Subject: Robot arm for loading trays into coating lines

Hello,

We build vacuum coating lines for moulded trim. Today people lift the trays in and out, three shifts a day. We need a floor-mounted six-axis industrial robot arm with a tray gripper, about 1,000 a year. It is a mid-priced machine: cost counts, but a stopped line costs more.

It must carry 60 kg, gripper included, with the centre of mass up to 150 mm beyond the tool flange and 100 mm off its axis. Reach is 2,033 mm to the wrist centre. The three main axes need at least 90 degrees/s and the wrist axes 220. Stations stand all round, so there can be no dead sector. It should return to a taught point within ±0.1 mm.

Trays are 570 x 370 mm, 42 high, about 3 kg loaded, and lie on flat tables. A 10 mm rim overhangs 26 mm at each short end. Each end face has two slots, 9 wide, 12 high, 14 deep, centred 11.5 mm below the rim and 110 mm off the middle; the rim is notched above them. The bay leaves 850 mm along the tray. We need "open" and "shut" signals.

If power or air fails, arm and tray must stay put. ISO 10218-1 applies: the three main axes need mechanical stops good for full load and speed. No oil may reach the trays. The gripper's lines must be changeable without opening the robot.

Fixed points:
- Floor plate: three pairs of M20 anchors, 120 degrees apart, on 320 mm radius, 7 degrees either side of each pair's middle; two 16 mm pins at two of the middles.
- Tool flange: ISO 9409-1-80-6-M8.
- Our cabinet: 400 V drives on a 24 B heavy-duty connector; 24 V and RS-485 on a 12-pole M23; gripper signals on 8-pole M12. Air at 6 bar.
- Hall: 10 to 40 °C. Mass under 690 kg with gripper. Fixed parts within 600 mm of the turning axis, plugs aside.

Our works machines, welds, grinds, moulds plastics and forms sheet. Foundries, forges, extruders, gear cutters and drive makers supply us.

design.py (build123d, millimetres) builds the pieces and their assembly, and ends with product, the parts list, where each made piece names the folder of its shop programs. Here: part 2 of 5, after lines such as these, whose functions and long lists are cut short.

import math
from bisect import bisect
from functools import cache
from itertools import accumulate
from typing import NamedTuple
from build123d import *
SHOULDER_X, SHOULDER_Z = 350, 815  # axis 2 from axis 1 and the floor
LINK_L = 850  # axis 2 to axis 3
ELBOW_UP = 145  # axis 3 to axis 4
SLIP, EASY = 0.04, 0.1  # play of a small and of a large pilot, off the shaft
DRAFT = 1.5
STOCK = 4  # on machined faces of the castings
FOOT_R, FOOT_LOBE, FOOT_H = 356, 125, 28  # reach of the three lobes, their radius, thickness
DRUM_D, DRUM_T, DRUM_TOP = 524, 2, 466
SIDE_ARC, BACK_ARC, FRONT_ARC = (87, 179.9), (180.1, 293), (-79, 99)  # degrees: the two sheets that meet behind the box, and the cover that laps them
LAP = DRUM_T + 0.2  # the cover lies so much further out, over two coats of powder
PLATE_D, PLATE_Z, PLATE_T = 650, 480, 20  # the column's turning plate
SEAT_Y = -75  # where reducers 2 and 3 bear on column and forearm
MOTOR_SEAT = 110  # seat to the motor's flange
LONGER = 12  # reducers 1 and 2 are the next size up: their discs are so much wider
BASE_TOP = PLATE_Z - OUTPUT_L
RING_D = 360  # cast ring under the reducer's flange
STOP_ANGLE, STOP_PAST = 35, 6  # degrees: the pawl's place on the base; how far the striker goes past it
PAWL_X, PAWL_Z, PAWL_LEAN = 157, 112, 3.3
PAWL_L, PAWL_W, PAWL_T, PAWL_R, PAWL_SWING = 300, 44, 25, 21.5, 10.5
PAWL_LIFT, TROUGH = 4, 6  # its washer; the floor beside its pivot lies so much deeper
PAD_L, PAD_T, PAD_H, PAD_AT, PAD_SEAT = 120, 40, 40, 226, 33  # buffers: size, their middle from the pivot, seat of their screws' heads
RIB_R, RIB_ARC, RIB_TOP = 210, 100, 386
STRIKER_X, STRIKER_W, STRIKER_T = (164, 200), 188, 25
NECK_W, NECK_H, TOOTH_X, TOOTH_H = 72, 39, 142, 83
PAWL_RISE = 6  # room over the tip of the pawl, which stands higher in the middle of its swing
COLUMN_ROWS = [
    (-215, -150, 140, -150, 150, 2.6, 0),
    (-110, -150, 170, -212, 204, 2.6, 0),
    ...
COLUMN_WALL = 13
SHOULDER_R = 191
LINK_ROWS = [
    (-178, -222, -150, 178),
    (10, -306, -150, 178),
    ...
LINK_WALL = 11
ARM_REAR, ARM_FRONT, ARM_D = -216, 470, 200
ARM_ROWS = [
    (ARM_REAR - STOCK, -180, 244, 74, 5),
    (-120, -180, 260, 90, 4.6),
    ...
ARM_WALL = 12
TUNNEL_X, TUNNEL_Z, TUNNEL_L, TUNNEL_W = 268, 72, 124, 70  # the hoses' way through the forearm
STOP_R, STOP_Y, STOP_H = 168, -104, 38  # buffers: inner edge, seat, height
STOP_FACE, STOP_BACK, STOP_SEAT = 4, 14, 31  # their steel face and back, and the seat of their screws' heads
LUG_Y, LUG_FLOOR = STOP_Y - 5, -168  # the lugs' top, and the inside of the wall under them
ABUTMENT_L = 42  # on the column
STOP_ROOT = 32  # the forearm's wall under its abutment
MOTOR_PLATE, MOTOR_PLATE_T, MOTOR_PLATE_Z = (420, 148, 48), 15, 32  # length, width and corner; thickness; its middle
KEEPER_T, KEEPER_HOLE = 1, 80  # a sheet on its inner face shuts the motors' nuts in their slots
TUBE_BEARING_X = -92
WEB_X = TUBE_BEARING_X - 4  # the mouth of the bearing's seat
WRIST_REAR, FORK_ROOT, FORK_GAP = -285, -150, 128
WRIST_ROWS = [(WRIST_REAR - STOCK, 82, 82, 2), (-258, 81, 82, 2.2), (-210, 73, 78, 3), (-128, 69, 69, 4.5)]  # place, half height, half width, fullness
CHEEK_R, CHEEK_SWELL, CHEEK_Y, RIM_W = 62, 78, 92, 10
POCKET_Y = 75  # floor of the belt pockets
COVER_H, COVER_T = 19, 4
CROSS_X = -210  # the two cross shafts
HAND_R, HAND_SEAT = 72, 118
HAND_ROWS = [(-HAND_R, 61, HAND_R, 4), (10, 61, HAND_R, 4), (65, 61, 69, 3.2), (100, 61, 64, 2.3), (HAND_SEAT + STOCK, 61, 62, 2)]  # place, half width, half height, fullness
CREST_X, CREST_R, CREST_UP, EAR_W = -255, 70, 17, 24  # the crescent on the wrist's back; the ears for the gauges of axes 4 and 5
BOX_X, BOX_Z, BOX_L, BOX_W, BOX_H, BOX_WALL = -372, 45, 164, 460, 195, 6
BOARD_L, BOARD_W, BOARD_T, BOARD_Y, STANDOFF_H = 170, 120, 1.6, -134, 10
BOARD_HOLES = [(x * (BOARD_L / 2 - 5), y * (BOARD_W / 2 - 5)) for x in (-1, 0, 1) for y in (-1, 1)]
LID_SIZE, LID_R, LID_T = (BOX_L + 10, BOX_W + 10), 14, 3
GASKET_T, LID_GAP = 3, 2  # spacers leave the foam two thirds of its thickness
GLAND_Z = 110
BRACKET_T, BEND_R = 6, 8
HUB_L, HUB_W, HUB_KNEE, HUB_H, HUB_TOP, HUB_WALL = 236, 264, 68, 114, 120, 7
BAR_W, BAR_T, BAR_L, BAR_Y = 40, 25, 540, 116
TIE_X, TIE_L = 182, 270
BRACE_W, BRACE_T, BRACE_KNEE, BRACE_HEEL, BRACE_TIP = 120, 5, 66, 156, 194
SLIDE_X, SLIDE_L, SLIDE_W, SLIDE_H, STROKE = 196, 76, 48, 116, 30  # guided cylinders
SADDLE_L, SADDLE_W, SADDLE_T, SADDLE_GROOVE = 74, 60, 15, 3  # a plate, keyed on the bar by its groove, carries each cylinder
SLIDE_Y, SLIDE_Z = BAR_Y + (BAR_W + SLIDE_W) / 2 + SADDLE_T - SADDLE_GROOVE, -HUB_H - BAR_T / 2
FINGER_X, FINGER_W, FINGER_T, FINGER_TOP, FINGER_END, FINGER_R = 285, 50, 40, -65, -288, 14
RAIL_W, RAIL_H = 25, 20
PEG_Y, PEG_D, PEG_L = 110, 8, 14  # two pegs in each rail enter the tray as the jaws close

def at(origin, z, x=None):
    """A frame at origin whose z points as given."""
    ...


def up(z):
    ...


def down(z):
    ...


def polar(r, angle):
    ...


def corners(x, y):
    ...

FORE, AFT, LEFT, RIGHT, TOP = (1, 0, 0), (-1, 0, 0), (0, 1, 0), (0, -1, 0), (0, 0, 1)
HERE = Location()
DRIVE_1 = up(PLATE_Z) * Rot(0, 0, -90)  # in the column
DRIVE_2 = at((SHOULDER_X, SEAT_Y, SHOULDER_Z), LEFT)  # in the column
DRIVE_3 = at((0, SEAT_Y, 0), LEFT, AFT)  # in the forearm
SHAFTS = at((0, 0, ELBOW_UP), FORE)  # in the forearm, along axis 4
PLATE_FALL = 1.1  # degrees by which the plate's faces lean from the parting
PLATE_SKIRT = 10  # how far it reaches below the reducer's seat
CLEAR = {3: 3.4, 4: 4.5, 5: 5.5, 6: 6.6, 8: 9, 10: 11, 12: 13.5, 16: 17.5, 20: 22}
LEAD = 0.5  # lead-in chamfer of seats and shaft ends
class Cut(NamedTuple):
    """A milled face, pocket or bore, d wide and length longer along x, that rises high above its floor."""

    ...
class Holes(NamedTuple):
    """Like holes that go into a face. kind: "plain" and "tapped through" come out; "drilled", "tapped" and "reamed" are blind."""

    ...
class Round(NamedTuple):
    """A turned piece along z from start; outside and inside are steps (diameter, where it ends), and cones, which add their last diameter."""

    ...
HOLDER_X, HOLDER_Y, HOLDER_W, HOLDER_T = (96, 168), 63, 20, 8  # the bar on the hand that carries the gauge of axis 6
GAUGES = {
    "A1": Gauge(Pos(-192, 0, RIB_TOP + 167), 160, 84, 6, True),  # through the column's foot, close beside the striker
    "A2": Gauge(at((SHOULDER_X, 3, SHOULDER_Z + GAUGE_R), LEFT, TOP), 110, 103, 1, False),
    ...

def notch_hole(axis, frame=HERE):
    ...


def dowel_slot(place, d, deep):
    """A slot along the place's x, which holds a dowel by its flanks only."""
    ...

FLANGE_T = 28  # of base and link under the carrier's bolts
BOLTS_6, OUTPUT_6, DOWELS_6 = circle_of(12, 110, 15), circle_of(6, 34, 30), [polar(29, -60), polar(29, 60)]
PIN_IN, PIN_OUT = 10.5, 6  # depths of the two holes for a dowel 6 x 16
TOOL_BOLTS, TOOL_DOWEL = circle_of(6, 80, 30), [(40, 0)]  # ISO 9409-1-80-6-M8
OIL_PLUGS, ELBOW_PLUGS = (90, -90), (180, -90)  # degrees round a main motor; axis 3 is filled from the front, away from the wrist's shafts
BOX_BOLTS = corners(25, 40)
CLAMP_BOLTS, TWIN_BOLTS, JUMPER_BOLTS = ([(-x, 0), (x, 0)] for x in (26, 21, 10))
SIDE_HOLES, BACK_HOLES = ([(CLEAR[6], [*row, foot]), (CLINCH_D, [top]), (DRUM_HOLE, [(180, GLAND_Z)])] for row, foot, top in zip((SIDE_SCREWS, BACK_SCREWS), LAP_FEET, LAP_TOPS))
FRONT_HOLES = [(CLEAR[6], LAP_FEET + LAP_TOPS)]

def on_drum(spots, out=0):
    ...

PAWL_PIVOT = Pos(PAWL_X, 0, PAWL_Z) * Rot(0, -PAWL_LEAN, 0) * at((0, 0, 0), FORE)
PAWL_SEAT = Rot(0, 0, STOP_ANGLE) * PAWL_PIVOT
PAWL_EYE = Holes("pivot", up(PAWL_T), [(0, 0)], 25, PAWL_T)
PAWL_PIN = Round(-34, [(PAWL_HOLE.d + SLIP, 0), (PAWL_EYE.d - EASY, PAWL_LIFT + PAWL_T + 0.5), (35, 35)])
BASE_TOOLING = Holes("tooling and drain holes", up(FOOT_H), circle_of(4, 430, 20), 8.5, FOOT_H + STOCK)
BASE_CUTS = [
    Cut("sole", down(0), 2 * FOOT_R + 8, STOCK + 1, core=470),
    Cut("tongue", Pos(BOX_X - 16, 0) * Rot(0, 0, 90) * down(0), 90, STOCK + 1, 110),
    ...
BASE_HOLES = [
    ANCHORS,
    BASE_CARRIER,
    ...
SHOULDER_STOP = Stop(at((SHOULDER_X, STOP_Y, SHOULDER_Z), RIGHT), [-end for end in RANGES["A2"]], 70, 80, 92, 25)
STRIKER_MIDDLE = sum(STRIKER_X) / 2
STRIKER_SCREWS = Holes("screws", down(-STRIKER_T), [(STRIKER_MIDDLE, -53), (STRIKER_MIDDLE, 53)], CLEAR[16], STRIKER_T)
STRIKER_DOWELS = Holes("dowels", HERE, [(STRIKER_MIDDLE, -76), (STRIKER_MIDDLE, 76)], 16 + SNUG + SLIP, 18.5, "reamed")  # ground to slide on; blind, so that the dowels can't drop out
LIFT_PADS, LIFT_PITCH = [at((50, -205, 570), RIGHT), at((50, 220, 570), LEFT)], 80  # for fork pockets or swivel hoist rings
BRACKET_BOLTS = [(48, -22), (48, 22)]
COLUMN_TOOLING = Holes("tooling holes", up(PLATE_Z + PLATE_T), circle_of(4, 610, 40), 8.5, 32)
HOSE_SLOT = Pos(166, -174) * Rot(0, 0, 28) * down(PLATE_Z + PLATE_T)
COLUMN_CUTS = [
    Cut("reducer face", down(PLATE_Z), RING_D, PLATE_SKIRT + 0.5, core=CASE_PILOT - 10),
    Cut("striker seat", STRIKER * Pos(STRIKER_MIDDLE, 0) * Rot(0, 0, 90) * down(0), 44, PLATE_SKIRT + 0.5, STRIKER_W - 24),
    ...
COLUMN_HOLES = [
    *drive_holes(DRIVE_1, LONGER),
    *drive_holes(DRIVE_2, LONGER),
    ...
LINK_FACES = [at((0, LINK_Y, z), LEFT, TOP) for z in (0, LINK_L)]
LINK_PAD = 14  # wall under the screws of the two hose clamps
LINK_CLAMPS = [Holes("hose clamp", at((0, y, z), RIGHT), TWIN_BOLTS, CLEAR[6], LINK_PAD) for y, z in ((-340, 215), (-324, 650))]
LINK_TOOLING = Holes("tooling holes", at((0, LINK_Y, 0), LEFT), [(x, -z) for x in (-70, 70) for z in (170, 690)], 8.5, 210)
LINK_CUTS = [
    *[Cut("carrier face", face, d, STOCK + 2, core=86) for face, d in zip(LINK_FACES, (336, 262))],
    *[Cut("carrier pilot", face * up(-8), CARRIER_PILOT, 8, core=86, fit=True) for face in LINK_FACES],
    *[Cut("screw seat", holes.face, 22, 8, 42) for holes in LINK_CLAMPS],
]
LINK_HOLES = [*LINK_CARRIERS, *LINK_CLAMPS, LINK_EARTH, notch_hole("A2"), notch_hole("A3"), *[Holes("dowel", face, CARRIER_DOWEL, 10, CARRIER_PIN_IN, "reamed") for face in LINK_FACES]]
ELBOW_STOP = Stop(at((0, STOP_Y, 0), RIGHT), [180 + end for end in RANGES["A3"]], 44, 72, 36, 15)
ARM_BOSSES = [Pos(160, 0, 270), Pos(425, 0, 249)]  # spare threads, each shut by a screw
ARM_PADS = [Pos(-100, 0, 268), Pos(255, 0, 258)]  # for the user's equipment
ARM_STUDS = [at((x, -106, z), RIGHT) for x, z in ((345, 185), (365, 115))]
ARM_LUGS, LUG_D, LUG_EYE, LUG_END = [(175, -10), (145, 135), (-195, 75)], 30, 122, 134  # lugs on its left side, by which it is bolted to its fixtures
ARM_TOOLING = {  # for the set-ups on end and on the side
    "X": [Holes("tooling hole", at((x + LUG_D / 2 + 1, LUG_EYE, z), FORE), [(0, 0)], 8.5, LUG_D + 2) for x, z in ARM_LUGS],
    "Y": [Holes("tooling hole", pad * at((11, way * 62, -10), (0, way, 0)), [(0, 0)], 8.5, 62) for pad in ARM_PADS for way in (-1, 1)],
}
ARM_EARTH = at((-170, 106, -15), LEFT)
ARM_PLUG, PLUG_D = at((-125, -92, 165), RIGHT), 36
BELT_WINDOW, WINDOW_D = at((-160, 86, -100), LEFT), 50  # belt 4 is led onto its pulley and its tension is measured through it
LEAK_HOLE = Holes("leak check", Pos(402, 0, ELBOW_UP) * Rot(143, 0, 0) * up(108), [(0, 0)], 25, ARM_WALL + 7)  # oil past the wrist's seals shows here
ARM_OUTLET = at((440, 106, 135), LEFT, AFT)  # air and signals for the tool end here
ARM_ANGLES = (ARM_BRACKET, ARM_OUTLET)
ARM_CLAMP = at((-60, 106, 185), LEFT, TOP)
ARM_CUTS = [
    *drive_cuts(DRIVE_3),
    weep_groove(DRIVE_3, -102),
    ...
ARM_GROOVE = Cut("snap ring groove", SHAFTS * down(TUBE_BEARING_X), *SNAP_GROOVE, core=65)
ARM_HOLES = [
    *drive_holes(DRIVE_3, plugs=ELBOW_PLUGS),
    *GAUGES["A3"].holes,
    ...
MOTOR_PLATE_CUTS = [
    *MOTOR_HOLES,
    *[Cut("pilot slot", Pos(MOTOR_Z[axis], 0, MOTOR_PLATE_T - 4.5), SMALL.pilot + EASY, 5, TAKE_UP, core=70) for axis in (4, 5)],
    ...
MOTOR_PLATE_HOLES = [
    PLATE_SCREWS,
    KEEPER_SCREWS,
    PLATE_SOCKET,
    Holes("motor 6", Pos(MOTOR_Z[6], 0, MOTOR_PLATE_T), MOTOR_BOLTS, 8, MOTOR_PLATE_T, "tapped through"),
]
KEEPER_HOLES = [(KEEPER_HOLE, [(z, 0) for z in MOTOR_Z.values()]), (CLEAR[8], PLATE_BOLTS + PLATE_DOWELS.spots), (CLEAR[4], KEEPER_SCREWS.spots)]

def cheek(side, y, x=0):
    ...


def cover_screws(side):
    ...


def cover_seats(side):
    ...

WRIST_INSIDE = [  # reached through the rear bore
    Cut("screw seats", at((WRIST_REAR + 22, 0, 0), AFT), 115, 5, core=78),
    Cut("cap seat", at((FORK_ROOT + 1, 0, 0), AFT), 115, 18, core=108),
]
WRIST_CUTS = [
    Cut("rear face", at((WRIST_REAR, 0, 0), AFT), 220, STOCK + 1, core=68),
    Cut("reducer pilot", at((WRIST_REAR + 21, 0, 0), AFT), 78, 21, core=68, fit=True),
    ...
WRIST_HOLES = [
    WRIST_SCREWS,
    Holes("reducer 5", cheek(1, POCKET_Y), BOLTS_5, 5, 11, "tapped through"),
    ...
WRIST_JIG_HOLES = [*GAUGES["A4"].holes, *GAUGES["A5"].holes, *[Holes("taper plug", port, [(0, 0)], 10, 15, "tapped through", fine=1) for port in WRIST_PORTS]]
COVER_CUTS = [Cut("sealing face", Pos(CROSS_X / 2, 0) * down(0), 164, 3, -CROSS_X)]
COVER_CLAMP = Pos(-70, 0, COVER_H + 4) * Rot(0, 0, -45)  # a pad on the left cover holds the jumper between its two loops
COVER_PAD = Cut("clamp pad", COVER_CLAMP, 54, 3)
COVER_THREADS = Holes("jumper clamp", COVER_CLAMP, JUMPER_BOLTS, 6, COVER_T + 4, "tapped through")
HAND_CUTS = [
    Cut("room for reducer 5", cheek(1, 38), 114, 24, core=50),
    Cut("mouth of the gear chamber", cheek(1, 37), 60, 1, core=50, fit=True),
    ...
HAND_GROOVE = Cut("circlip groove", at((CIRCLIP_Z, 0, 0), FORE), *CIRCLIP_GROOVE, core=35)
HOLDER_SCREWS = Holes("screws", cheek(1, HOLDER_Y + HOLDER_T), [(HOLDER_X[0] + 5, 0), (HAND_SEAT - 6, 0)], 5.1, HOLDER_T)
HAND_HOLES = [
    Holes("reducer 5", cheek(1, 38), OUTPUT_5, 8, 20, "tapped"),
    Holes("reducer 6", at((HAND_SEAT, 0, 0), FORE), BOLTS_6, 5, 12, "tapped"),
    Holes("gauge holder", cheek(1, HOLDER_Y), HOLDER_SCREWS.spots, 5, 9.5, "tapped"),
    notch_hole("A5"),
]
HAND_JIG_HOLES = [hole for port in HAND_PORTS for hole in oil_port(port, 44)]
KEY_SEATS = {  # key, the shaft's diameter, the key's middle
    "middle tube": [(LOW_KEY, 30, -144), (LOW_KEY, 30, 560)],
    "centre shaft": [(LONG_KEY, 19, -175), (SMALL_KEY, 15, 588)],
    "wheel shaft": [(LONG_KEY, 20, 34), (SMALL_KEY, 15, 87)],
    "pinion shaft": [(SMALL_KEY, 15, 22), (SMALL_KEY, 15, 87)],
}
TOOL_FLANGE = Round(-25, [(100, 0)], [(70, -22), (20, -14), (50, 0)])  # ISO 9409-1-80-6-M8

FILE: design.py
FLANGE_SCREWS = Holes("reducer 6", up(-14), OUTPUT_6, CLEAR[8], 8)
TOOL_FLANGE_HOLES = [
    FLANGE_SCREWS,
    Holes("tool", HERE, TOOL_BOLTS, 8, 14, "tapped"),
    Holes("tool dowel", HERE, TOOL_DOWEL, 8, 8, "reamed"),
]
# The reducer's pilot centres the flange, and its two dowels drive it in radial slots
FLANGE_SLOTS = [dowel_slot(down(TOOL_FLANGE.inside[0][1]) * Pos(x, y) * Rot(0, 0, math.degrees(math.atan2(y, x))), 6, PIN_OUT) for x, y in DOWELS_6]
FLANGE_NOTCH = notch_hole("A6", down(0))

# Connector box: its floor's middle is the origin
BOX_END = Pos(0, BOX_W / 2) * Rot(-DRAFT, 0, 0)
POWER_SOCKET, DATA_SOCKET = (BOX_END * at((x, 0, z), LEFT, TOP) for x, z in ((-12, 108), (42, 50)))
POWER_BOLTS, DATA_BOLTS = corners(65, 16), corners(14, 14)
BOARD = Pos(0, BOARD_Y, BOX_WALL + 6 + STANDOFF_H) * Rot(0, 0, 90)
LID_BOLTS = [(x * (BOX_L / 2 - 6), y * (BOX_W / 2 - 10)) for x in (-1, 1) for y in (-1, -1 / 3, 1 / 3, 1)]
BOX_SCREWS = Holes("base", up(BOX_WALL), BOX_BOLTS, CLEAR[8], BOX_WALL)
GLAND = Pos(BOX_L / 2, 0) * Rot(0, DRAFT, 0) * at((0, 0, GLAND_Z - BOX_Z), FORE)
BOX_EARTH = Pos(-50, 60, BOX_WALL + 14)
BOX_BACK = Pos(-BOX_L / 2, 0) * Rot(0, -DRAFT, 0)
AIR_INLET, TOOL_SOCKET = (BOX_BACK * at((0, y, GLAND_Z - BOX_Z), AFT) for y in (-14, 16))
BOX_CUTS = [Cut("rim", up(BOX_H) * Rot(0, 0, 90), BOX_L + 20, 4, BOX_W - 30)]
BOX_HOLES = [
    BOX_SCREWS,
    Holes("lid", up(BOX_H), LID_BOLTS, 5, 12, "tapped"),
    Holes("board", BOARD * up(-STANDOFF_H), BOARD_HOLES, 3, 7, "tapped"),
    Holes("earth screw", BOX_EARTH, [(0, 0)], 6, 12, "tapped"),
    Holes("motor socket", POWER_SOCKET, POWER_BOLTS, 4, BOX_WALL + 1, "tapped through"),
    Holes("data socket's shell", DATA_SOCKET, [(0, 0)], 24, BOX_WALL + 1),
    Holes("data socket", DATA_SOCKET, DATA_BOLTS, 4, BOX_WALL + 1, "tapped through"),
    *[Holes("air inlet and tool socket", place, [(0, 0)], 16, BOX_WALL + 1, "tapped through", fine=1.5) for place in (AIR_INLET, TOOL_SOCKET)],
]

# Gripper
BAR_BOLTS = corners(100, BAR_Y)
SLIDE_BOLTS, SLIDE_DOWELS = ([(x, way * 22) for x in row for way in (-1, 1)] for row in ((12, 52), (66,)))  # between the piston's bore and the guide rods
VALVE = Pos(0, -HUB_W / 2, -HUB_KNEE) * Rot(-DRAFT, 0, 0) * at((0, 0, -20), RIGHT)
VALVE_BOLTS = [(0, -9), (0, 9)]
HUB_BACK = Pos(0, HUB_W / 2, -HUB_KNEE) * Rot(DRAFT, 0, 0)
HUB_INLET, SPLITTER = (HUB_BACK * at((x, 0, -23), LEFT) for x in (42, -30))
HUB_SLOPE = math.degrees(math.atan2(HUB_KNEE + 3 - BRACE_T, (HUB_W - HUB_TOP + 5) / 2))
HUB_CLAMP = Pos(55, HUB_W / 2, -HUB_KNEE) * Rot(-HUB_SLOPE, 0, 0) * Pos(0, -15)
SPLITTER_BOLTS, SPLITTER_T = [(-40, 0), (40, 0)], 18
SPLITTER_PORTS = {"trunk": (26, 0), "valve": (-28, 0), "shut 2": (6, -8), "open 2": (6, 8), "shut 3": (-11, -8), "open 3": (-11, 8)}
HUB_SCREWS = Holes("flange", down(-19), TOOL_BOLTS, CLEAR[8], 19 - BRACE_T, seat=(15, 3))
HUB_CUTS = [
    Cut("top face", up(-BRACE_T), HUB_TOP + 30, 4),
    Cut("pilot", up(-17), 54, 17 - BRACE_T, core=44, fit=True),
    Cut("rim", down(-HUB_H), 360, 4, core=200),
]
HUB_HOLES = [
    HUB_SCREWS,
    Holes("dowel", up(-BRACE_T), TOOL_DOWEL, 8, 8, "reamed"),
    Holes("bars", down(-HUB_H), BAR_BOLTS, 8, 18, "tapped"),
    Holes("valve", VALVE, VALVE_BOLTS, 4, HUB_WALL + 1, "tapped through"),
    Holes("distributor", SPLITTER, SPLITTER_BOLTS, 4, HUB_WALL + 1, "tapped through"),
    Holes("air inlet", HUB_INLET, [(0, 0)], 16, HUB_WALL + 1, "tapped through", fine=1.5),
    Holes("jumper clamp", HUB_CLAMP, JUMPER_BOLTS, 6, HUB_WALL + 3, "tapped through"),
]
PILOT_RING = Round(-17, [(54 - SLIP, -BRACE_T - EASY), (50 - SLIP, 5)], [(40, 5)])  # shut in between hub and brace
SADDLE_CUT = Cut("groove", Pos(SADDLE_L / 2, 0) * down(SADDLE_GROOVE), BAR_T + EASY, SADDLE_GROOVE, SADDLE_L)
SADDLE_SCREWS = Holes("bar", up(SADDLE_T - 7), [(x, 0) for x in (12, 37, 62)], CLEAR[6], SADDLE_T - 7 - SADDLE_GROOVE, seat=(11, 7))
SADDLE_HOLES = [SADDLE_SCREWS, Holes("cylinder", up(SADDLE_T), SLIDE_BOLTS, 6, SADDLE_T, "tapped through"), Holes("dowels", up(SADDLE_T), SLIDE_DOWELS, 6, PIN_IN, "reamed")]
BAR_HOLES = [
    Holes("hub and ties", down(-BAR_T / 2), [(way * x, 0) for x in (100, TIE_X) for way in (-1, 1)], CLEAR[8], BAR_T),
    Holes("cylinder plates", at((0, BAR_W / 2, 0), LEFT), [(way * (SLIDE_X + x), 0) for x, _ in SADDLE_SCREWS.spots for way in (-1, 1)], 6, 13, "tapped"),
]
TIE_HOLES = [
    Holes("bars", down(-BAR_W / 2), [(-BAR_Y, 0), (BAR_Y, 0)], 8, 18, "tapped"),
    Holes("brace", up(BAR_W / 2), [(-40, 0), (40, 0)], 8, 18, "tapped"),
]
FINGER_SCREWS = Holes("screws", at((20, 0, 0), FORE), [(z, 0) for z in (SLIDE_Z + 20, SLIDE_Z - 20, FINGER_END + RAIL_H / 2)], CLEAR[8], 20, seat=(14, FINGER_W - 20))
RAIL_L = 2 * SLIDE_Y + FINGER_T
RAIL_HOLES = [
    Holes("fingers", up(RAIL_W / 2), [(-SLIDE_Y, 0), (SLIDE_Y, 0)], 8, 17, "tapped"),
    Holes("pegs", down(-RAIL_W / 2), [(-PEG_Y, 0), (PEG_Y, 0)], 5, 12, "tapped"),
]


# ================================================================ sculpted bodies
def section(x, y0, y1, z0, z1, n, mid, slope):
    """The outline across X at x. n: 2 is an ellipse, 6 nearly square. Both halves lean in from the parting, mid, by slope."""
    y, half, edges = (y0 + y1) / 2, (y1 - y0) / 2, []
    for high in (z1 - mid, z0 - mid):
        lean = min(slope * abs(high), 0.6 * half)
        turns = [k * math.pi / 400 for k in range(401)]
        rise = [abs(math.sin(t)) ** (2 / n) if 0 < k < 400 else 0 for k, t in enumerate(turns)]
        across = [math.copysign(abs(math.cos(t)) ** (2 / n), math.cos(t)) for t in turns]
        fine = [(y + (half - lean * r) * a, mid + high * r) for a, r in zip(across, rise)]
        run = [0, *accumulate(math.dist(a, b) for a, b in zip(fine, fine[1:]))]
        points = [Vector(x, *fine[0])]
        for k in range(1, 12):
            s = run[-1] * k / 12
            i = bisect(run, s) - 1
            a, b = Vector(x, *fine[i]), Vector(x, *fine[i + 1])
            points.append(a + (b - a) * ((s - run[i]) / (run[i + 1] - run[i])))
        ways = [Vector(0, -lean, way * high).normalized() * (run[-1] / 12) for way in (1, -1)]
        edges.append(Edge.make_spline([*points, Vector(x, *fine[-1])], ways, parameters=list(range(13)), scale=False))
    return Wire(edges)


def barrel(row, depth):
    """Rows that close an end as a barrel about y (depth[1] == "y") or about z, where it narrows for draft."""
    x, y0, y1, z0, z1, n, mid = row
    y, rows = (y0 + y1) / 2, []
    for f in (0.12, 0.2, 0.3, 0.4, 0.5, 0.6, 0.7, 0.8, 0.87, 0.93, 0.97, 0.99, 1):
        fy, fz = (1, f) if depth[1] == "y" else (f, 1 - (1 - f) ** 4 * 1.3)
        place = x + depth[0] * (1 - math.sqrt(1 - f * f))
        rows.append((place, y + (y0 - y) * fy, y + (y1 - y) * fy, mid + (z0 - mid) * fz, mid + (z1 - mid) * fz, n, mid))
    return rows


def even(rows, count):
    """Rows at even steps, on curves that pass through the given ones and never overshoot them."""
    steps = [math.hypot(b[0] - a[0], max(abs(v - u) for u, v in zip(a[1:5], b[1:5]))) for a, b in zip(rows, rows[1:])]
    rates = [[(v - u) / h for u, v in zip(a, b)] for a, b, h in zip(rows, rows[1:], steps)]
    inner = [[2 * p * q / (p + q) if p * q > 0 else 0 for p, q in zip(a, b)] for a, b in zip(rates, rates[1:])]
    slopes, out = [rates[0], *inner, rates[-1]], []
    for i in range(count):
        s, k = i * sum(steps) / (count - 1), 0
        while k < len(steps) - 1 and s > steps[k]:
            s, k = s - steps[k], k + 1
        t, h = s / steps[k], steps[k]
        weights = ((1 + 2 * t) * (1 - t) ** 2, t * t * (3 - 2 * t), t * (1 - t) ** 2 * h, t * t * (t - 1) * h)
        out.append([sum(w * v for w, v in zip(weights, four)) for four in zip(rows[k], rows[k + 1], slopes[k], slopes[k + 1])])
    return out


def body(rows, at, wall=0, start=None, end=None, count=30):
    """A smooth solid along at's X through rows (x, y0, y1, z0, z1, n, mid); with wall, the room inside it.
    start and end, (radius, "y" or "z"), close that end as a barrel."""

    def beside(rows, k):
        return rows[max(k - 1, 0)], rows[min(k + 1, len(rows) - 1)]

    if wall:
        slopes = [[(b[i] - a[i]) / (b[0] - a[0]) for i in range(5)] for a, b in (beside(rows, k) for k in range(len(rows)))]
        rows = [(r[0], *(r[i] - (-1) ** i * wall * math.hypot(1, s[i]) for i in range(1, 5)), *r[5:]) for r, s in zip(rows, slopes)]
    for way, how in ((1, start), (-1, end)):
        if how:
            tip, *rest = rows[::way]
            x, depth = tip[0] + way * wall, (way * (how[0] - wall), how[1])
            shares = [(r[0] - x) / (rest[0][0] - x) for r in barrel((x, *tip[1:]), depth)]
            mixed = [(x, *(a + (b - a) * f for a, b in zip(tip[1:], rest[0][1:]))) for f in shares]
            rows = ([barrel(row, depth)[k] for k, row in enumerate(mixed)] + rest)[::way]
    rows = even(rows, count)
    near = [beside(rows, k) for k in range(count)]
    steep = [min(math.hypot(1, max(abs(b[1] - a[1]), abs(b[2] - a[2])) / (b[0] - a[0])), 4) for a, b in near]
    return Solid.make_loft([at * section(*r, math.tan(math.radians(DRAFT)) * s) for r, s in zip(rows, steep)])


@cache
def column_form(wall=0):
    slope = Plane((0, 0, PLATE_Z), x_dir=(SHOULDER_X, 0, SHOULDER_Z - PLATE_Z), z_dir=(0, -1, 0))
    return body(COLUMN_ROWS, slope, wall, end=(SHOULDER_R, "z"))


@cache
def link_form(wall=0):
    rows = [(z, outer, inner, -half, half, 4, 0) for z, outer, inner, half in LINK_ROWS]
    upright = Plane((0, 0, 0), x_dir=(0, 0, 1), z_dir=(-1, 0, 0))
    return body(rows, upright, wall, start=(LINK_ROWS[0][3], "y"), end=(LINK_ROWS[-1][3], "y"), count=40)


@cache
def forearm_form(wall=0):
    return body([(x, low, high, -half, half, n, 0) for x, low, high, half, n in ARM_ROWS], Plane.XZ, wall)


# ================================================================ features, added to the part that is being built
def turn(points, place=HERE, mode=Mode.ADD):
    """Revolves a closed outline of points (radius, z) about the place's z."""
    with BuildSketch(Plane(place * Plane.XZ.location)) as half:
        with BuildLine():
            Polyline(*points, close=True)
        make_face()
    revolve(half.sketch, Axis(place), mode=mode)


def disc(d, z0, z1, places=(HERE,), mode=Mode.ADD):
    with Locations(*[place * up((z0 + z1) / 2) for place in places]):
        Cylinder(d / 2, abs(z1 - z0), mode=mode)


def bore(d, z0, z1, spots=((0, 0),)):
    disc(d, z0, z1, [Pos(*spot) for spot in spots], Mode.SUBTRACT)


def block(xs, ys, zs, mode=Mode.ADD):
    with Locations([tuple(sum(span) / 2 for span in (xs, ys, zs))]):
        Box(*(abs(b - a) for a, b in (xs, ys, zs)), mode=mode)


def oval(place, d, length=0):
    """A sketch of a circle, or of a slot that is length longer."""
    with BuildSketch(Plane(place)) as outline:
        if length:
            SlotCenterToCenter(length, d)
        else:
            Circle(d / 2)
    return outline.sketch


def boss(place, d, deep, length=0, stock=STOCK):
    """A cast boss under a machined face, with its stock and draft."""
    grow = 2 * (deep + stock) * math.tan(math.radians(DRAFT))
    loft([oval(place * up(stock), d, length), oval(place * up(-deep), d + grow, length)])


def machine(cuts=(), holes=()):
    """Takes the milled faces, bores and holes out of the part."""
    for cut in cuts:
        r = cut.d / 2
        if cut.fit:
            turn([(0, 0), (r, 0), (r, cut.high - LEAD), (r + LEAD + 1, cut.high + 1), (0, cut.high + 1)], cut.floor, Mode.SUBTRACT)
        else:
            extrude(oval(cut.floor, cut.d, cut.length), cut.high, mode=Mode.SUBTRACT)
    drills = []
    for group in holes:
        (d, deep), r = group.pilot, group.d / 2
        mouth = [(0, group.seat[1] + 0.5), (group.seat[0] / 2, group.seat[1] + 0.5), (group.seat[0] / 2, 0), (r, 0)] if group.seat else [(0, 0.5), (r, 0.5)]
        if group.blind:
            end = [(r, -group.depth), (d / 2, -group.depth)] * (d < group.d) + [(d / 2, -deep), (0, -deep - group.point * d)]
        else:
            end = [(r, -deep - 0.5), (0, -deep - 0.5)]
        with BuildPart(mode=Mode.PRIVATE) as drill:
            turn(mouth + end)
        drills += [place * drill.part for place in group.places]
    if drills:
        add(drills, mode=Mode.SUBTRACT)


def turned(shape):
    """The body of a turned piece."""
    outside = shape.contour()
    turn(outside + (shape.contour(inner=True)[::-1] or [(0, outside[-1][1]), (0, shape.start)]))


def key_place(key, d, z):
    """The floor of a key's seat, on a shaft's +x side."""
    return at((d / 2 - key.sunk, 0, z), FORE)


def key_cuts(shaft):
    return [Cut("key seat", key_place(key, d, z), key.w, key.sunk + 0.5, key.length - key.w) for key, d, z in KEY_SEATS[shaft]]


def keyed_bore(d, key, z0, z1, play=0):
    bore(d, z0, z1)
    block((0, key.reach(d)), (-(key.w + play) / 2, (key.w + play) / 2), (z0, z1), Mode.SUBTRACT)


# ================================================================ castings
# Each has its outside as cast, the cores that hollow it, and its machining.
def stop_ribs():
    """A saddle on the stem, whose trough backs the two buffers, and the pad for the pawl's pivot in it."""
    back = [Vector(along, PAWL_W / 2 + PAD_T).rotate(Axis.Z, PAWL_SWING) for along in (PAD_AT - PAD_L / 2 - 4, PAWL_L + 20)]
    side = [(-PAWL_Z, back[0].Y - 8), *[(point.X, point.Y) for point in back]]
    with BuildPart() as ribs:
        with BuildSketch(Plane.XY.offset(20)):
            with BuildLine():
                rim = CenterArc((0, 0), RIB_R, STOP_ANGLE - RIB_ARC / 2, RIB_ARC)
                Polyline(rim @ 1, polar(-30, STOP_ANGLE), rim @ 0)
            make_face()
        extrude(amount=RIB_TOP - 20, dir=TOP, taper=DRAFT)
        with BuildSketch(Plane(PAWL_SEAT * up(-TROUGH))):
            Polygon(*[(x, -y) for x, y in side], *side[::-1], align=None)
        extrude(amount=100, mode=Mode.SUBTRACT)
        with BuildSketch(Plane(PAWL_SEAT)):
            Polygon((-90, -34), (24, -30), (24, 30), (-90, 34), align=None)
        extrude(amount=-20, taper=-5)
    return ribs.part


@cache
def base_outside():
    centre = FOOT_R - FOOT_LOBE
    waist = FOOT_LOBE + centre * (math.sqrt(3) - 1)
    seat = DRUM_D / 2 - DRUM_T
    with BuildPart() as base:
        with BuildSketch(Plane.XY.offset(-STOCK)):
            with BuildLine():
                for lobe in (0, 120, 240):
                    a, b, c = (Vector(polar(centre, lobe + k)) + Vector(polar(FOOT_LOBE, lobe + j)) for k, j in ((0, -30), (0, 30), (120, 90)))
                    ThreePointArc(a, polar(FOOT_R, lobe), b)
                    ThreePointArc(b, polar(waist, lobe + 60), c)
            make_face()
        extrude(amount=FOOT_H + STOCK, dir=TOP, taper=2)
        fillet(base.edges().group_by(Axis.Z)[-1], 6)
        # The stem under reducer 1, and the collar that the drum stands round
        turn([(0, 20), (168, 20), (168, FOOT_H), (160, FOOT_H + 10), (135, BASE_TOP + STOCK), (0, BASE_TOP + STOCK)])
        turn([(seat - 12, 20), (seat + 0.2, 20), (seat - 0.6, FOOT_H + 26), (seat - 11, FOOT_H + 26)])
        roots = base.edges().filter_by(GeomType.CIRCLE).filter_by_position(Axis.Z, FOOT_H - 0.1, FOOT_H + 0.1)
        fillet(roots.filter_by(lambda edge: seat - 13 < edge.radius < seat - 10), 24)  # the cable loop rolls in this cove
        add(stop_ribs())
        # The tongue under the connector box
        with BuildSketch(Plane.XY.offset(-STOCK)):
            with Locations((BOX_X + 26, 0)):
                RectangleRounded(150, 130, 20)
        extrude(amount=BOX_Z + STOCK, taper=2)
    return base.part


@cache
def base_core():
    roof = BASE_TOP - FLANGE_T - 3
    with BuildPart() as core:  # it also relieves the sole, which so bears on its rim
        turn([(0, -50), (241, -50), (246, -STOCK), (238, 8), (148, 8), (123, roof - 12), (111, roof), (45, roof), (43, BASE_TOP + 50), (0, BASE_TOP + 50)])
        turn([(0, 0), (40, 0), (24, PAWL_PIN.start), (0, PAWL_PIN.start)], PAWL_SEAT, Mode.SUBTRACT)
    return core.part

def make_base():
    with BuildPart() as base:
        add(base_outside())
        add(base_core(), mode=Mode.SUBTRACT)
        machine(BASE_CUTS, [*BASE_HOLES, BASE_TOOLING])
    return base.part


def drive_core(drive, reach, longer=0, plugs=OIL_PLUGS):
    """Oil chamber, pinion hole and motor recess of a main drive."""
    floor, drive = MOTOR_SEAT + STOCK, drive * up(longer)
    with BuildPart() as core:
        chamber = [(0, -60 - longer), (136, -60 - longer), (138, 22), (112, 22), (108, 30), (108, 74), (102, 80), (30, 80)]
        turn([*chamber, (30, floor), (129, floor), (133, floor + 4), (133, reach), (0, reach)], drive)
        for angle in plugs:  # pockets under the oil plugs
            extrude(oval(drive * Rot(0, 0, angle) * Pos(92, 0, 60), 24, 20), 18)
    return core.part


def drive_walls(drive, reach, longer=0):
    """Leaves the metal round a main drive out of a casting's room."""
    turn([(0, -40 - longer), (174, -40 - longer), (174, 36), (122, 42), (122, 98), (144, 103), (144, reach), (0, reach)], drive * up(longer), Mode.SUBTRACT)


def gauge_boss(gauge):
    """It stands out from the ring round a main reducer."""
    boss(gauge.seat * down(-gauge.wall), 32, gauge.wall, stock=0)


def abutment(stop, flanks, deep):
    """The block that takes a buffer's blow, between two flanks, with a ledge at the foot of each."""
    for reach, top in ((STOCK - 1, STOP_H), (STOP_BACK + 4, STOCK)):
        outline = [(stop.axis.inverse() * flank * Pos(reach, way * stop.width / 2)).position for flank in flanks for way in (-1, 1)]
        with BuildSketch(Plane(stop.axis * up(top))) as plan:
            Polygon(*outline, align=None)
            fillet(plan.vertices(), 3)
        extrude(plan.sketch, -top - deep, taper=-DRAFT)


@cache
def column_outside():
    fall, edge = (PLATE_D / 2 + 5) * math.tan(math.radians(PLATE_FALL)), PLATE_D / 2 + 5
    top, low = PLATE_Z + PLATE_T, PLATE_Z - PLATE_SKIRT
    with BuildPart() as plate:
        with BuildSketch(Plane.YZ):
            Polygon((0, low), (edge, low + fall), (edge, top - fall), (0, top), (-edge, top - fall), (-edge, low + fall), align=None)
        extrude(amount=edge, both=True)
        disc(PLATE_D, low - 1, top + 1, [Rot(0, 0, 170)], Mode.INTERSECT)
    with BuildPart() as column:
        add(column_form())
        split(bisect_by=Plane.XY.offset(PLATE_Z + 8))
        add(plate.part)
        boss(DRIVE_2 * down(0), RING_D, 60)
        for place in SHOULDER_STOP.places:  # they run on to the parting
            abutment(SHOULDER_STOP, (place, place * Pos(-ABUTMENT_L, 0) * Rot(0, 0, 180)), 3 - STOP_Y)
        boss(GAUGES["A1"].seat, 28, 58, stock=0)
        gauge_boss(GAUGES["A2"])
        boss(GAUGES["A2"].seat * Pos(-22, 0) * down(-73), 26, 71, 30, stock=0)
        for place in LIFT_PADS:
            boss(place, 44, 60, LIFT_PITCH)
    return column.part


@cache
def column_room():
    with BuildPart() as room:
        add(column_form(COLUMN_WALL))
        block((-70, 600), (-300, 300), (PLATE_Z + PLATE_T, 1100), Mode.INTERSECT)
        drive_walls(DRIVE_1, MOTOR_SEAT + 10, LONGER)
        drive_walls(DRIVE_2, 300, LONGER)
        disc(40, 0, -52, [place * Pos(way * LIFT_PITCH / 2, 0) for place in LIFT_PADS for way in (-1, 1)], Mode.SUBTRACT)
        disc(130, 0, -64, [place * Pos(-ABUTMENT_L / 2, 0) for place in SHOULDER_STOP.places], Mode.SUBTRACT)  # ties each abutment to the reducer's ring
    return room.part.solids().sort_by(SortBy.VOLUME)[-1]


def column_cores():
    with BuildPart() as slot:
        extrude(oval(HOSE_SLOT, 66, 180), 70)
    return [drive_core(DRIVE_1, 430, LONGER), drive_core(DRIVE_2, 258, LONGER), slot.part]


def make_column():
    with BuildPart() as column:
        add(column_outside())
        add(column_room(), mode=Mode.SUBTRACT)
        add(column_cores(), mode=Mode.SUBTRACT)
        machine(COLUMN_CUTS + SHOULDER_STOP.cuts, [*COLUMN_HOLES, COLUMN_TOOLING])
    return column.part


LUGS = ((SHOULDER_STOP, HERE), (ELBOW_STOP, up(LINK_L) * Rot(0, 180, 0)))


def stop_lug(stop):
    """It reaches along z from the axis."""
    outer = stop.lug / 2 + stop.width * math.tan(math.radians(stop.flare))
    with BuildPart() as lug:
        with BuildSketch(Plane.YZ.offset(0.5)):
            with Locations((LUG_Y, STOP_R)):
                RectangleRounded(54, stop.width, 5, align=(Align.MAX, Align.MIN))
        extrude(amount=outer + 1, both=True, taper=1.1)
        with BuildSketch(Plane.XZ) as wedge:
            Polygon((-stop.lug / 2, STOP_R), (stop.lug / 2, STOP_R), (outer, STOP_R + stop.width), (-outer, STOP_R + stop.width), align=None)
            fillet(wedge.vertices(), 3)
        extrude(amount=-LUG_FLOOR, mode=Mode.INTERSECT)
    return lug.part


@cache
def link_outside():
    with BuildPart() as link:
        add(link_form())
        for face, d in zip(LINK_FACES, (326, 250)):
            boss(face, d, 48, stock=STOCK + 1)
        add([stop_lug(stop).moved(place) for stop, place in LUGS])
    return link.part


@cache
def link_room():
    with BuildPart() as room:
        add(link_form(LINK_WALL))
        block((-200, 200), (-400, 0), (-90, LINK_L + 60), Mode.INTERSECT)
        for face, d in zip(LINK_FACES, (290, 226)):
            disc(d, 0, -FLANGE_T - 3, [face], Mode.SUBTRACT)
        for clamp in LINK_CLAMPS:
            extrude(oval(clamp.face * up(-LINK_PAD), 44, 76), 30, mode=Mode.SUBTRACT)
        for stop, place in LUGS:  # a thicker wall ties each lug to its flange
            disc(2 * stop.width + 60, 0, 30, [place * at((0, LUG_FLOOR, STOP_R), LEFT)], Mode.SUBTRACT)
    return room.part


@cache
def link_cores():
    """The two mouths by which the hoses and the carriers' bolts go in."""
    cores = []
    for face, (floor, mouth) in zip(LINK_FACES, (((124, 104), (142, 104)), ((105, 104), (121, 116)))):
        with BuildPart() as core:
            for z, radii in ((-FLANGE_T - 3, floor), (-250, mouth)):
                with BuildSketch(Plane(face * up(z))):
                    Ellipse(*radii[::-1], rotation=90)
            loft()
            disc(88, -FLANGE_T - 10, 50, [face])
        cores.append(core.part)
    return cores


def make_link_arm():
    with BuildPart() as link:
        add(link_outside())
        add(link_cores(), mode=Mode.SUBTRACT)
        add(link_room(), mode=Mode.SUBTRACT)
        machine(LINK_CUTS, [*LINK_HOLES, LINK_TOOLING])
    return link.part


TUNNEL = at((TUNNEL_X, 0, TUNNEL_Z), RIGHT)
SUMP = up(-16) * DRIVE_3  # the oil chamber of axis 3 bulges downward


@cache
def forearm_outside():
    with BuildPart() as arm:
        add(forearm_form())
        boss(DRIVE_3 * down(0), RING_D - 8, 3 - SEAT_Y)
        boss(at((0, 92, 0), LEFT), 286, 95)
        boss(ARM_PLUG, 46, 45)
        gauge_boss(GAUGES["A3"])
        for angle, length in ((0, 30), (48, 120)):  # two ribs blend it into the ring
            boss(GAUGES["A3"].seat * Rot(0, 0, angle) * Pos(length / 2, 0) * down(-80), 26, 78, length, stock=0)
        boss(BELT_WINDOW, 66, 30)
        for x, z in ARM_LUGS:
            boss(at((x, LUG_END, z), LEFT), LUG_D, 70, stock=0)
        for place in [*ARM_STUDS, *ARM_BOSSES, ARM_EARTH, ARM_CLAMP]:
            boss(place, 24, 28)
        for place in ARM_ANGLES:
            boss(place * Pos(38, 0) * Rot(0, 0, 90), 48, 30, 40)
        for place in ARM_PADS:
            with BuildSketch(Plane(place * at((0, 0.5, STOCK - 25), RIGHT))):
                RectangleRounded(40, 50, 3)
            extrude(amount=60, both=True, taper=DRAFT)
        turn([(0, 0), (22, 0), (46, -16), (0, -16)], LEAK_HOLE.face)
        abutment(ELBOW_STOP, ELBOW_STOP.places, 12)
        # Reducer 3 lies in a recess
        turn([(0, -STOCK), (168, -STOCK), (171, -45), (0, -45)], DRIVE_3, Mode.SUBTRACT)
    return arm.part


@cache
def forearm_room():
    with BuildPart() as room:
        add(forearm_form(ARM_WALL))
        block((ARM_REAR + 28, ARM_FRONT - 28), (-120, 120), (-200, 300), Mode.INTERSECT)
        drive_walls(DRIVE_3, 200)
        disc(268, 30, 98, [SUMP], Mode.SUBTRACT)
        block((-60, 130), (-120, 120), (-200, -30), Mode.SUBTRACT)
        extrude(oval(TUNNEL, TUNNEL_W + 16, TUNNEL_L - TUNNEL_W), 120, both=True, mode=Mode.SUBTRACT)
        # The web that carries the outer tube's bearing
        block((WEB_X - STOCK, TUBE_BEARING_X + 14), (-120, 120), (0, ELBOW_UP + 48), Mode.SUBTRACT)
        disc(64, 0, -STOP_ROOT, ELBOW_STOP.places, Mode.SUBTRACT)
        disc(22, 0, -22, [*ARM_STUDS, *ARM_BOSSES, ARM_EARTH, *[ARM_OUTLET * Pos(*bolt) for bolt in BRACKET_BOLTS]], Mode.SUBTRACT)
    return room.part.solids().sort_by(SortBy.VOLUME)[-1]


@cache
def forearm_cores():
    """The way of the wrist's shafts with its two mouths, the hose tunnel, and the third drive."""
    with BuildPart() as way:
        turn([(0, ARM_REAR), (29, ARM_REAR), (29, 425), (70, 425), (70, ARM_FRONT + 60), (0, ARM_FRONT + 60)], SHAFTS)
        extrude(oval(at((ARM_REAR + 52, 0, 23), AFT), 98, 246), 110)
    with BuildPart() as tunnel:
        extrude(oval(TUNNEL * up(0.5), TUNNEL_W, TUNNEL_L - TUNNEL_W), 135, both=True, taper=1.1)
    with BuildPart() as drive:
        add(drive_core(DRIVE_3, 230, plugs=ELBOW_PLUGS))
        turn([(0, 36), (116, 36), (122, 42), (122, 73), (116, 79), (0, 79)], SUMP)
    return [way.part, tunnel.part, drive.part]


def make_forearm():
    with BuildPart() as arm:
        add(forearm_outside())
        add(forearm_cores(), mode=Mode.SUBTRACT)
        add(forearm_room(), mode=Mode.SUBTRACT)
        machine([*ARM_CUTS, ARM_GROOVE, *ELBOW_STOP.cuts], sum(ARM_TOOLING.values(), ARM_HOLES))
    return arm.part


def cheek_outline(side, place, grow=0):
    with BuildSketch(Plane(place)) as outline:
        with Locations((CROSS_X / 2, 0)):
            SlotCenterToCenter(-CROSS_X, 2 * (CHEEK_R + grow))
        if side > 0:
            Circle(CHEEK_SWELL + grow)
            fillet(outline.vertices().filter_by_position(Axis.X, -CHEEK_SWELL, -10), 90 - grow)
    return outline.sketch


def wrist_crest():
    """The crescent on the wrist's back, with the ear for the gauge of axis 4."""
    rear, fall = WRIST_REAR - STOCK, 80 * math.tan(math.radians(DRAFT))
    with BuildPart() as crest:
        with BuildSketch(Plane.YZ.offset(rear)):
            with Locations((0, CREST_UP)):
                Circle(CREST_R)
            with Locations((0, GAUGES["A4"].seat.position.Z - 10)):
                SlotCenterToCenter(20, EAR_W, rotation=90)
        extrude(amount=40)
        with BuildSketch():
            Polygon((rear, -80), (CREST_X - fall, -80), (CREST_X, 0), (CREST_X - fall, 80), (rear, 80), align=None)
        extrude(amount=120, both=True, mode=Mode.INTERSECT)
    return crest.part


@cache
def wrist_outside():
    with BuildPart() as wrist:
        for side in (1, -1):
            extrude(cheek_outline(side, cheek(side, 0.5 * side), 2.4), CHEEK_Y + STOCK - 0.5 * side, taper=DRAFT)
        add(body([(x, -h, h, -w, w, n, 0) for x, h, w, n in WRIST_ROWS], Plane.XZ, count=8))
        add(wrist_crest())
        boss(GAUGES["A5"].seat * Pos(-8, 0), EAR_W - 2, 83, 16, stock=0)
        for side in (1, -1):
            floor, mouth = (cheek_outline(side, cheek(side, y), grow) for y, grow in ((POCKET_Y + 3, -RIM_W - 4), (CHEEK_Y + 8, -RIM_W - 2.5)))
            loft([floor, mouth], mode=Mode.SUBTRACT)
    return wrist.part


@cache
def wrist_cores():
    """The gear chamber, and the gap of the fork."""
    with BuildPart() as chamber:
        rear, root = WRIST_REAR + 20, FORK_ROOT - 16
        turn([(0, rear - 60), (35, rear - 60), (35, rear), (58.5, rear), (58.5, root), (54, root), (54, root + 30), (0, root + 30)], at((0, 0, 0), FORE))
    with BuildPart() as gap:
        with BuildSketch():
            with Locations((FORK_ROOT + 150, 0)):
                RectangleRounded(300, FORK_GAP, 6)
        extrude(amount=100, both=True)
    return [chamber.part, gap.part]


def make_wrist_body():
    with BuildPart() as wrist:
        add(wrist_outside())
        for core in wrist_cores():
            add(core, mode=Mode.SUBTRACT)
        machine(WRIST_CUTS + WRIST_INSIDE, WRIST_HOLES + WRIST_JIG_HOLES)
    return wrist.part


@cache
def cover_outside(side):
    with BuildPart() as cover:
        extrude(cheek_outline(side, up(-2)), COVER_H + 2, taper=3)
        fillet(cover.edges().group_by(Axis.Z)[-1], 11)
        if side > 0:
            extrude(oval(COVER_CLAMP * up(-5), COVER_PAD.d - 3), 7, taper=10)
    return cover.part


def cover_core(side):
    with BuildPart() as core:
        extrude(cheek_outline(side, up(-16), 1 - RIM_W), COVER_H + 16 - COVER_T, taper=8)
        fillet(core.edges().group_by(Axis.Z)[-1], 3)
    return core.part


def belt_cover(side):
    with BuildPart() as cover:
        add(cover_outside(side))
        add(cover_core(side), mode=Mode.SUBTRACT)
        machine(COVER_CUTS + cover_seats(side), [cover_screws(side)])
        if side > 0:
            machine([COVER_PAD], [COVER_THREADS])
    return cover.part


def make_left_cover():
    return belt_cover(1)


def make_right_cover():
    return belt_cover(-1)


@cache
def hand_outside():
    with BuildPart() as hand:
        add(body([(x, -w, w, -h, h, n, 0) for x, w, h, n in HAND_ROWS], Plane.XY, start=(HAND_R, "y"), count=24))
        with BuildSketch(Plane.XY.offset(0.3)):  # the pad under the gauge holder
            with Locations((HOLDER_X[0] - 1, HOLDER_Y + STOCK - 1)):
                RectangleRounded(25, 12, 2, align=(Align.MIN, Align.MAX))
        extrude(amount=HOLDER_W / 2 + 1, both=True, taper=2)
    return hand.part


@cache
def hand_core():
    with BuildPart() as core:
        turn([(0, -95), (26, -95), (26, 41), (53, 41), (53, 95), (0, 95)], at((0, 0, 0), LEFT, TOP))
        turn([(0, 0), (14.5, 0), (14.5, 34), (12.5, 42), (12.5, 88), (45, 88), (45, HAND_SEAT + 40), (0, HAND_SEAT + 40)], at((0, 0, 0), FORE))
    return core.part


def make_hand():
    with BuildPart() as hand:
        add(hand_outside())
        add(hand_core(), mode=Mode.SUBTRACT)
        machine([*HAND_CUTS, HAND_GROOVE], HAND_HOLES + HAND_JIG_HOLES)
    return hand.part


def tub(wall, top, corner):
    spread = 2 * math.tan(math.radians(DRAFT))
    with BuildPart() as solid:
        for z in (wall, top):
            with BuildSketch(Plane.XY.offset(z)):
                RectangleRounded(BOX_L - 2 * wall + z * spread, BOX_W - 2 * wall + z * spread, corner)
        loft()
        fillet(solid.edges().group_by(Axis.Z)[0], 4)
    return solid.part


def box_outside():
    return tub(0, BOX_H + 3, 14)


def box_core():
    with BuildPart() as core:
        add(tub(BOX_WALL, BOX_H + 40, 10))
        with Locations(*[(x, y, BOX_H + 3) for x, y in LID_BOLTS]):
            Cone(7, 8, 26, align=(Align.CENTER, Align.CENTER, Align.MAX), mode=Mode.SUBTRACT)
        with Locations(*[BOARD * Pos(x, y, -STANDOFF_H) for x, y in BOARD_HOLES]):
            Cone(6, 5, 8, align=(Align.CENTER, Align.CENTER, Align.MAX), mode=Mode.SUBTRACT)
        with Locations(BOX_EARTH):
            Cone(9, 8, 16, align=(Align.CENTER, Align.CENTER, Align.MAX), mode=Mode.SUBTRACT)
        # The windows of hose gland and motor socket
        extrude(oval(GLAND * up(-10), 52), 50)
        extrude(oval(POWER_SOCKET * up(-10), 36, 76), 45)
    return core.part


def make_connector_box():
    with BuildPart() as box:
        add(box_outside())
        add(box_core(), mode=Mode.SUBTRACT)
        machine(BOX_CUTS, BOX_HOLES)
    return box.part


def hood(wall, bottom, top, neck):
    flare = 2 * (-bottom - HUB_KNEE) * math.tan(math.radians(DRAFT))
    stages = [(bottom, HUB_L + flare, HUB_W + flare, 18), (-HUB_KNEE - wall / 2, HUB_L, HUB_W, 18), (top, neck, neck, 50)]
    with BuildPart() as solid:
        for z, length, width, r in stages:
            with BuildSketch(Plane.XY.offset(z)):
                RectangleRounded(length - 2 * wall, width - 2 * wall, r - wall)
        loft(ruled=True)
    return solid.part


def hub_outside():
    return hood(0, -HUB_H - 3, 3 - BRACE_T, HUB_TOP - 5)


def hub_core():
    with BuildPart() as core:
        add(hood(HUB_WALL, -HUB_H - 35, -21, HUB_TOP + 22))
        disc(46, -30, 20)
        with Locations(*[(x, y, -HUB_H + 37) for x, y in BAR_BOLTS]):
            Cone(15, 18, 80, mode=Mode.SUBTRACT)
    return core.part.solids().sort_by(SortBy.VOLUME)[-1]


def make_gripper_hub():
    with BuildPart() as hub:
        add(hub_outside())
        add(hub_core(), mode=Mode.SUBTRACT)
        machine(HUB_CUTS, HUB_HOLES)
    return hub.part


# ================================================================ sheet and plate
def shell(arc, holes, out=0):
    with BuildPart() as sheet:
        with BuildSketch(Plane.XZ.rotated((0, 0, arc[0]))):
            with Locations((DRUM_D / 2 + out, FOOT_H)):
                Rectangle(DRUM_T, DRUM_TOP - FOOT_H, align=(Align.MAX, Align.MIN))
        revolve(axis=Axis.Z, revolution_arc=arc[1] - arc[0])
        for d, spots in holes:
            disc(d, -10, 1, on_drum(spots, out), Mode.SUBTRACT)
    return sheet.part


def make_drum():
    return shell(BACK_ARC, BACK_HOLES)


def make_drum_side():
    return shell(SIDE_ARC, SIDE_HOLES)


def make_drum_cover():
    return shell(FRONT_ARC, FRONT_HOLES, LAP)


def make_stop_pawl():
    with BuildPart() as pawl:
        with BuildSketch():
            with Locations((PAWL_L / 2, 0)):
                RectangleRounded(PAWL_L + PAWL_W, PAWL_W, PAWL_R)
        extrude(amount=PAWL_T)
        machine(holes=[PAWL_EYE])
    return pawl.part


def striker_blank(stock=0):
    inner, outer = STRIKER_X
    with BuildPart() as striker:
        with BuildSketch(Plane.XY.offset(-STRIKER_T)):
            with Locations((STRIKER_MIDDLE, 0)):
                RectangleRounded(outer - inner, STRIKER_W, 12)
        extrude(amount=STRIKER_T + stock)
        with BuildSketch(Plane.XZ) as side:
            Polygon((outer, 0), (inner, 0), (inner, -NECK_H), (TOOTH_X, -NECK_H), (TOOTH_X, -TOOTH_H), (outer, -TOOTH_H), align=None)
            fillet(side.vertices().sort_by_distance((inner, -NECK_H, 0))[0], 4)
        extrude(amount=NECK_W / 2, both=True)
        fillet(striker.edges().filter_by(Axis.X).sort_by_distance((STRIKER_MIDDLE, 0, -STRIKER_T))[:2], 4)
        for way in (-1, 1):  # the tooth's flanks lie flat on the pawl, and run round its tip into the neck
            pawl = up(-PLATE_Z) * Rot(0, 0, way * STOP_PAST) * PAWL_PIVOT * Rot(0, 0, way * PAWL_SWING)
            extrude(oval(pawl * Pos(PAWL_L / 2 + PAWL_RISE, 0), PAWL_W, PAWL_L), 100, both=True, mode=Mode.SUBTRACT)
    return striker.part


def make_stop_striker():
    with BuildPart() as striker:
        add(striker_blank())
        machine(holes=[STRIKER_SCREWS, STRIKER_DOWELS])
    return striker.part


def make_gauge_holder():
    with BuildPart() as holder:
        block(HOLDER_X, (HOLDER_Y, HOLDER_Y + HOLDER_T), (-HOLDER_W / 2, HOLDER_W / 2))
        machine(holes=[HOLDER_SCREWS, *GAUGES["A6"].holes])
    return holder.part


SPACER_D = 10


def make_lid_gasket():
    with BuildPart() as gasket:
        with BuildSketch():
            RectangleRounded(*LID_SIZE, LID_R)
            with Locations(*LID_BOLTS):
                Circle(SPACER_D / 2, mode=Mode.SUBTRACT)
        extrude(amount=GASKET_T)
    return gasket.part


def make_box_lid():
    with BuildPart() as lid:
        with BuildSketch():
            RectangleRounded(*LID_SIZE, LID_R)
            with Locations(*LID_BOLTS):
                Circle(CLEAR[5] / 2, mode=Mode.SUBTRACT)
        extrude(amount=LID_T)
    return lid.part


def make_motor_plate():
    with BuildPart() as plate:
        with BuildSketch():
            with Locations((MOTOR_PLATE_Z, 0)):
                RectangleRounded(*MOTOR_PLATE)
        extrude(amount=MOTOR_PLATE_T)
        machine(MOTOR_PLATE_CUTS, MOTOR_PLATE_HOLES)
    return plate.part


def make_nut_keeper():
    with BuildPart() as keeper:
        with BuildSketch():
            with Locations((MOTOR_PLATE_Z, 0)):
                RectangleRounded(*MOTOR_PLATE)
        extrude(amount=KEEPER_T)
        for d, spots in KEEPER_HOLES:
            bore(d, 0, KEEPER_T, spots)
    return keeper.part


def strip(points, width, t):
    """A bent strip, t thick, whose middle runs through points (x, z)."""
    with BuildSketch(Plane.XZ) as side:
        with BuildLine():
            FilletPolyline(*points, radius=BEND_R + t / 2)
        trace(line_width=t)
    extrude(side.sketch, width / 2, both=True)


class Bracket(NamedTuple):
    """An angle that carries a twin clamp: its size, and the clamp's place on the upright."""

    width: float
    high: float
    clamp: Location
    foot: float = 62


POST = Bracket(64, 190, at((BRACKET_T, 0, 70), FORE))
ARM_ANGLE = Bracket(70, 58, at((0, 0, 42), AFT, LEFT))


def bracket(size):
    half = BRACKET_T / 2
    with BuildPart() as angle:
        strip([(size.foot, half), (half, half), (half, size.high)], size.width, BRACKET_T)
        bore(CLEAR[6], -1, BRACKET_T + 1, BRACKET_BOLTS)
        disc(CLEAR[6], 1, -BRACKET_T - 1, [size.clamp * Pos(*spot) for spot in TWIN_BOLTS], Mode.SUBTRACT)
    return angle.part


def make_hose_post():
    return bracket(POST)


def make_hose_bracket():
    return bracket(ARM_ANGLE)


OUTLET_W, OUTLET_STEP, OUTLET_REACH = 70, 77, 100
OUTLET_LINE = [(x + BRACKET_T / 2, z) for x, z in ((59, BRACKET_T / 2), (0, BRACKET_T / 2), (0, OUTLET_STEP), (-OUTLET_REACH, OUTLET_STEP), (-OUTLET_REACH, 122))]
OUTLETS = Holes("fittings", ARM_ANGLE.clamp, TWIN_BOLTS, 16.5, BRACKET_T)
OUTLET_CLAMP = Holes("jumper clamp", at((-OUTLET_REACH, 0, 106), AFT, LEFT), JUMPER_BOLTS, 6, BRACKET_T, "tapped through")


def make_outlet_bracket():
    """A step: its first riser carries the two fittings, its second the clamp that keeps the jumper's pull off them."""
    with BuildPart() as step:
        strip(OUTLET_LINE, OUTLET_W, BRACKET_T)
        bore(CLEAR[6], -1, BRACKET_T + 1, BRACKET_BOLTS)
        machine(holes=[OUTLETS, OUTLET_CLAMP])
    return step.part


BRACE_LOW = BAR_W - HUB_H + BRACE_T / 2
BRACE_LINE = [(-BRACE_TIP, BRACE_LOW), (-BRACE_HEEL, BRACE_LOW), (-BRACE_KNEE, -BRACE_T / 2)]
BRACE_BOLTS, BRACE_HOLE = corners(TIE_X, 40), 51

def make_gripper_brace():
    with BuildPart() as brace:
        strip(BRACE_LINE + [(-x, z) for x, z in BRACE_LINE[::-1]], BRACE_W, BRACE_T)
        bore(BRACE_HOLE, 1, -10)
        bore(CLEAR[8], 1, -HUB_H, TOOL_BOLTS + TOOL_DOWEL + BRACE_BOLTS)
    return brace.part


def make_resolver_board():
    with BuildPart() as board:
        with BuildSketch():
            Rectangle(BOARD_L, BOARD_W)
            with Locations(*BOARD_HOLES):
                Circle(1.6, mode=Mode.SUBTRACT)
        extrude(amount=BOARD_T)
    return board.part
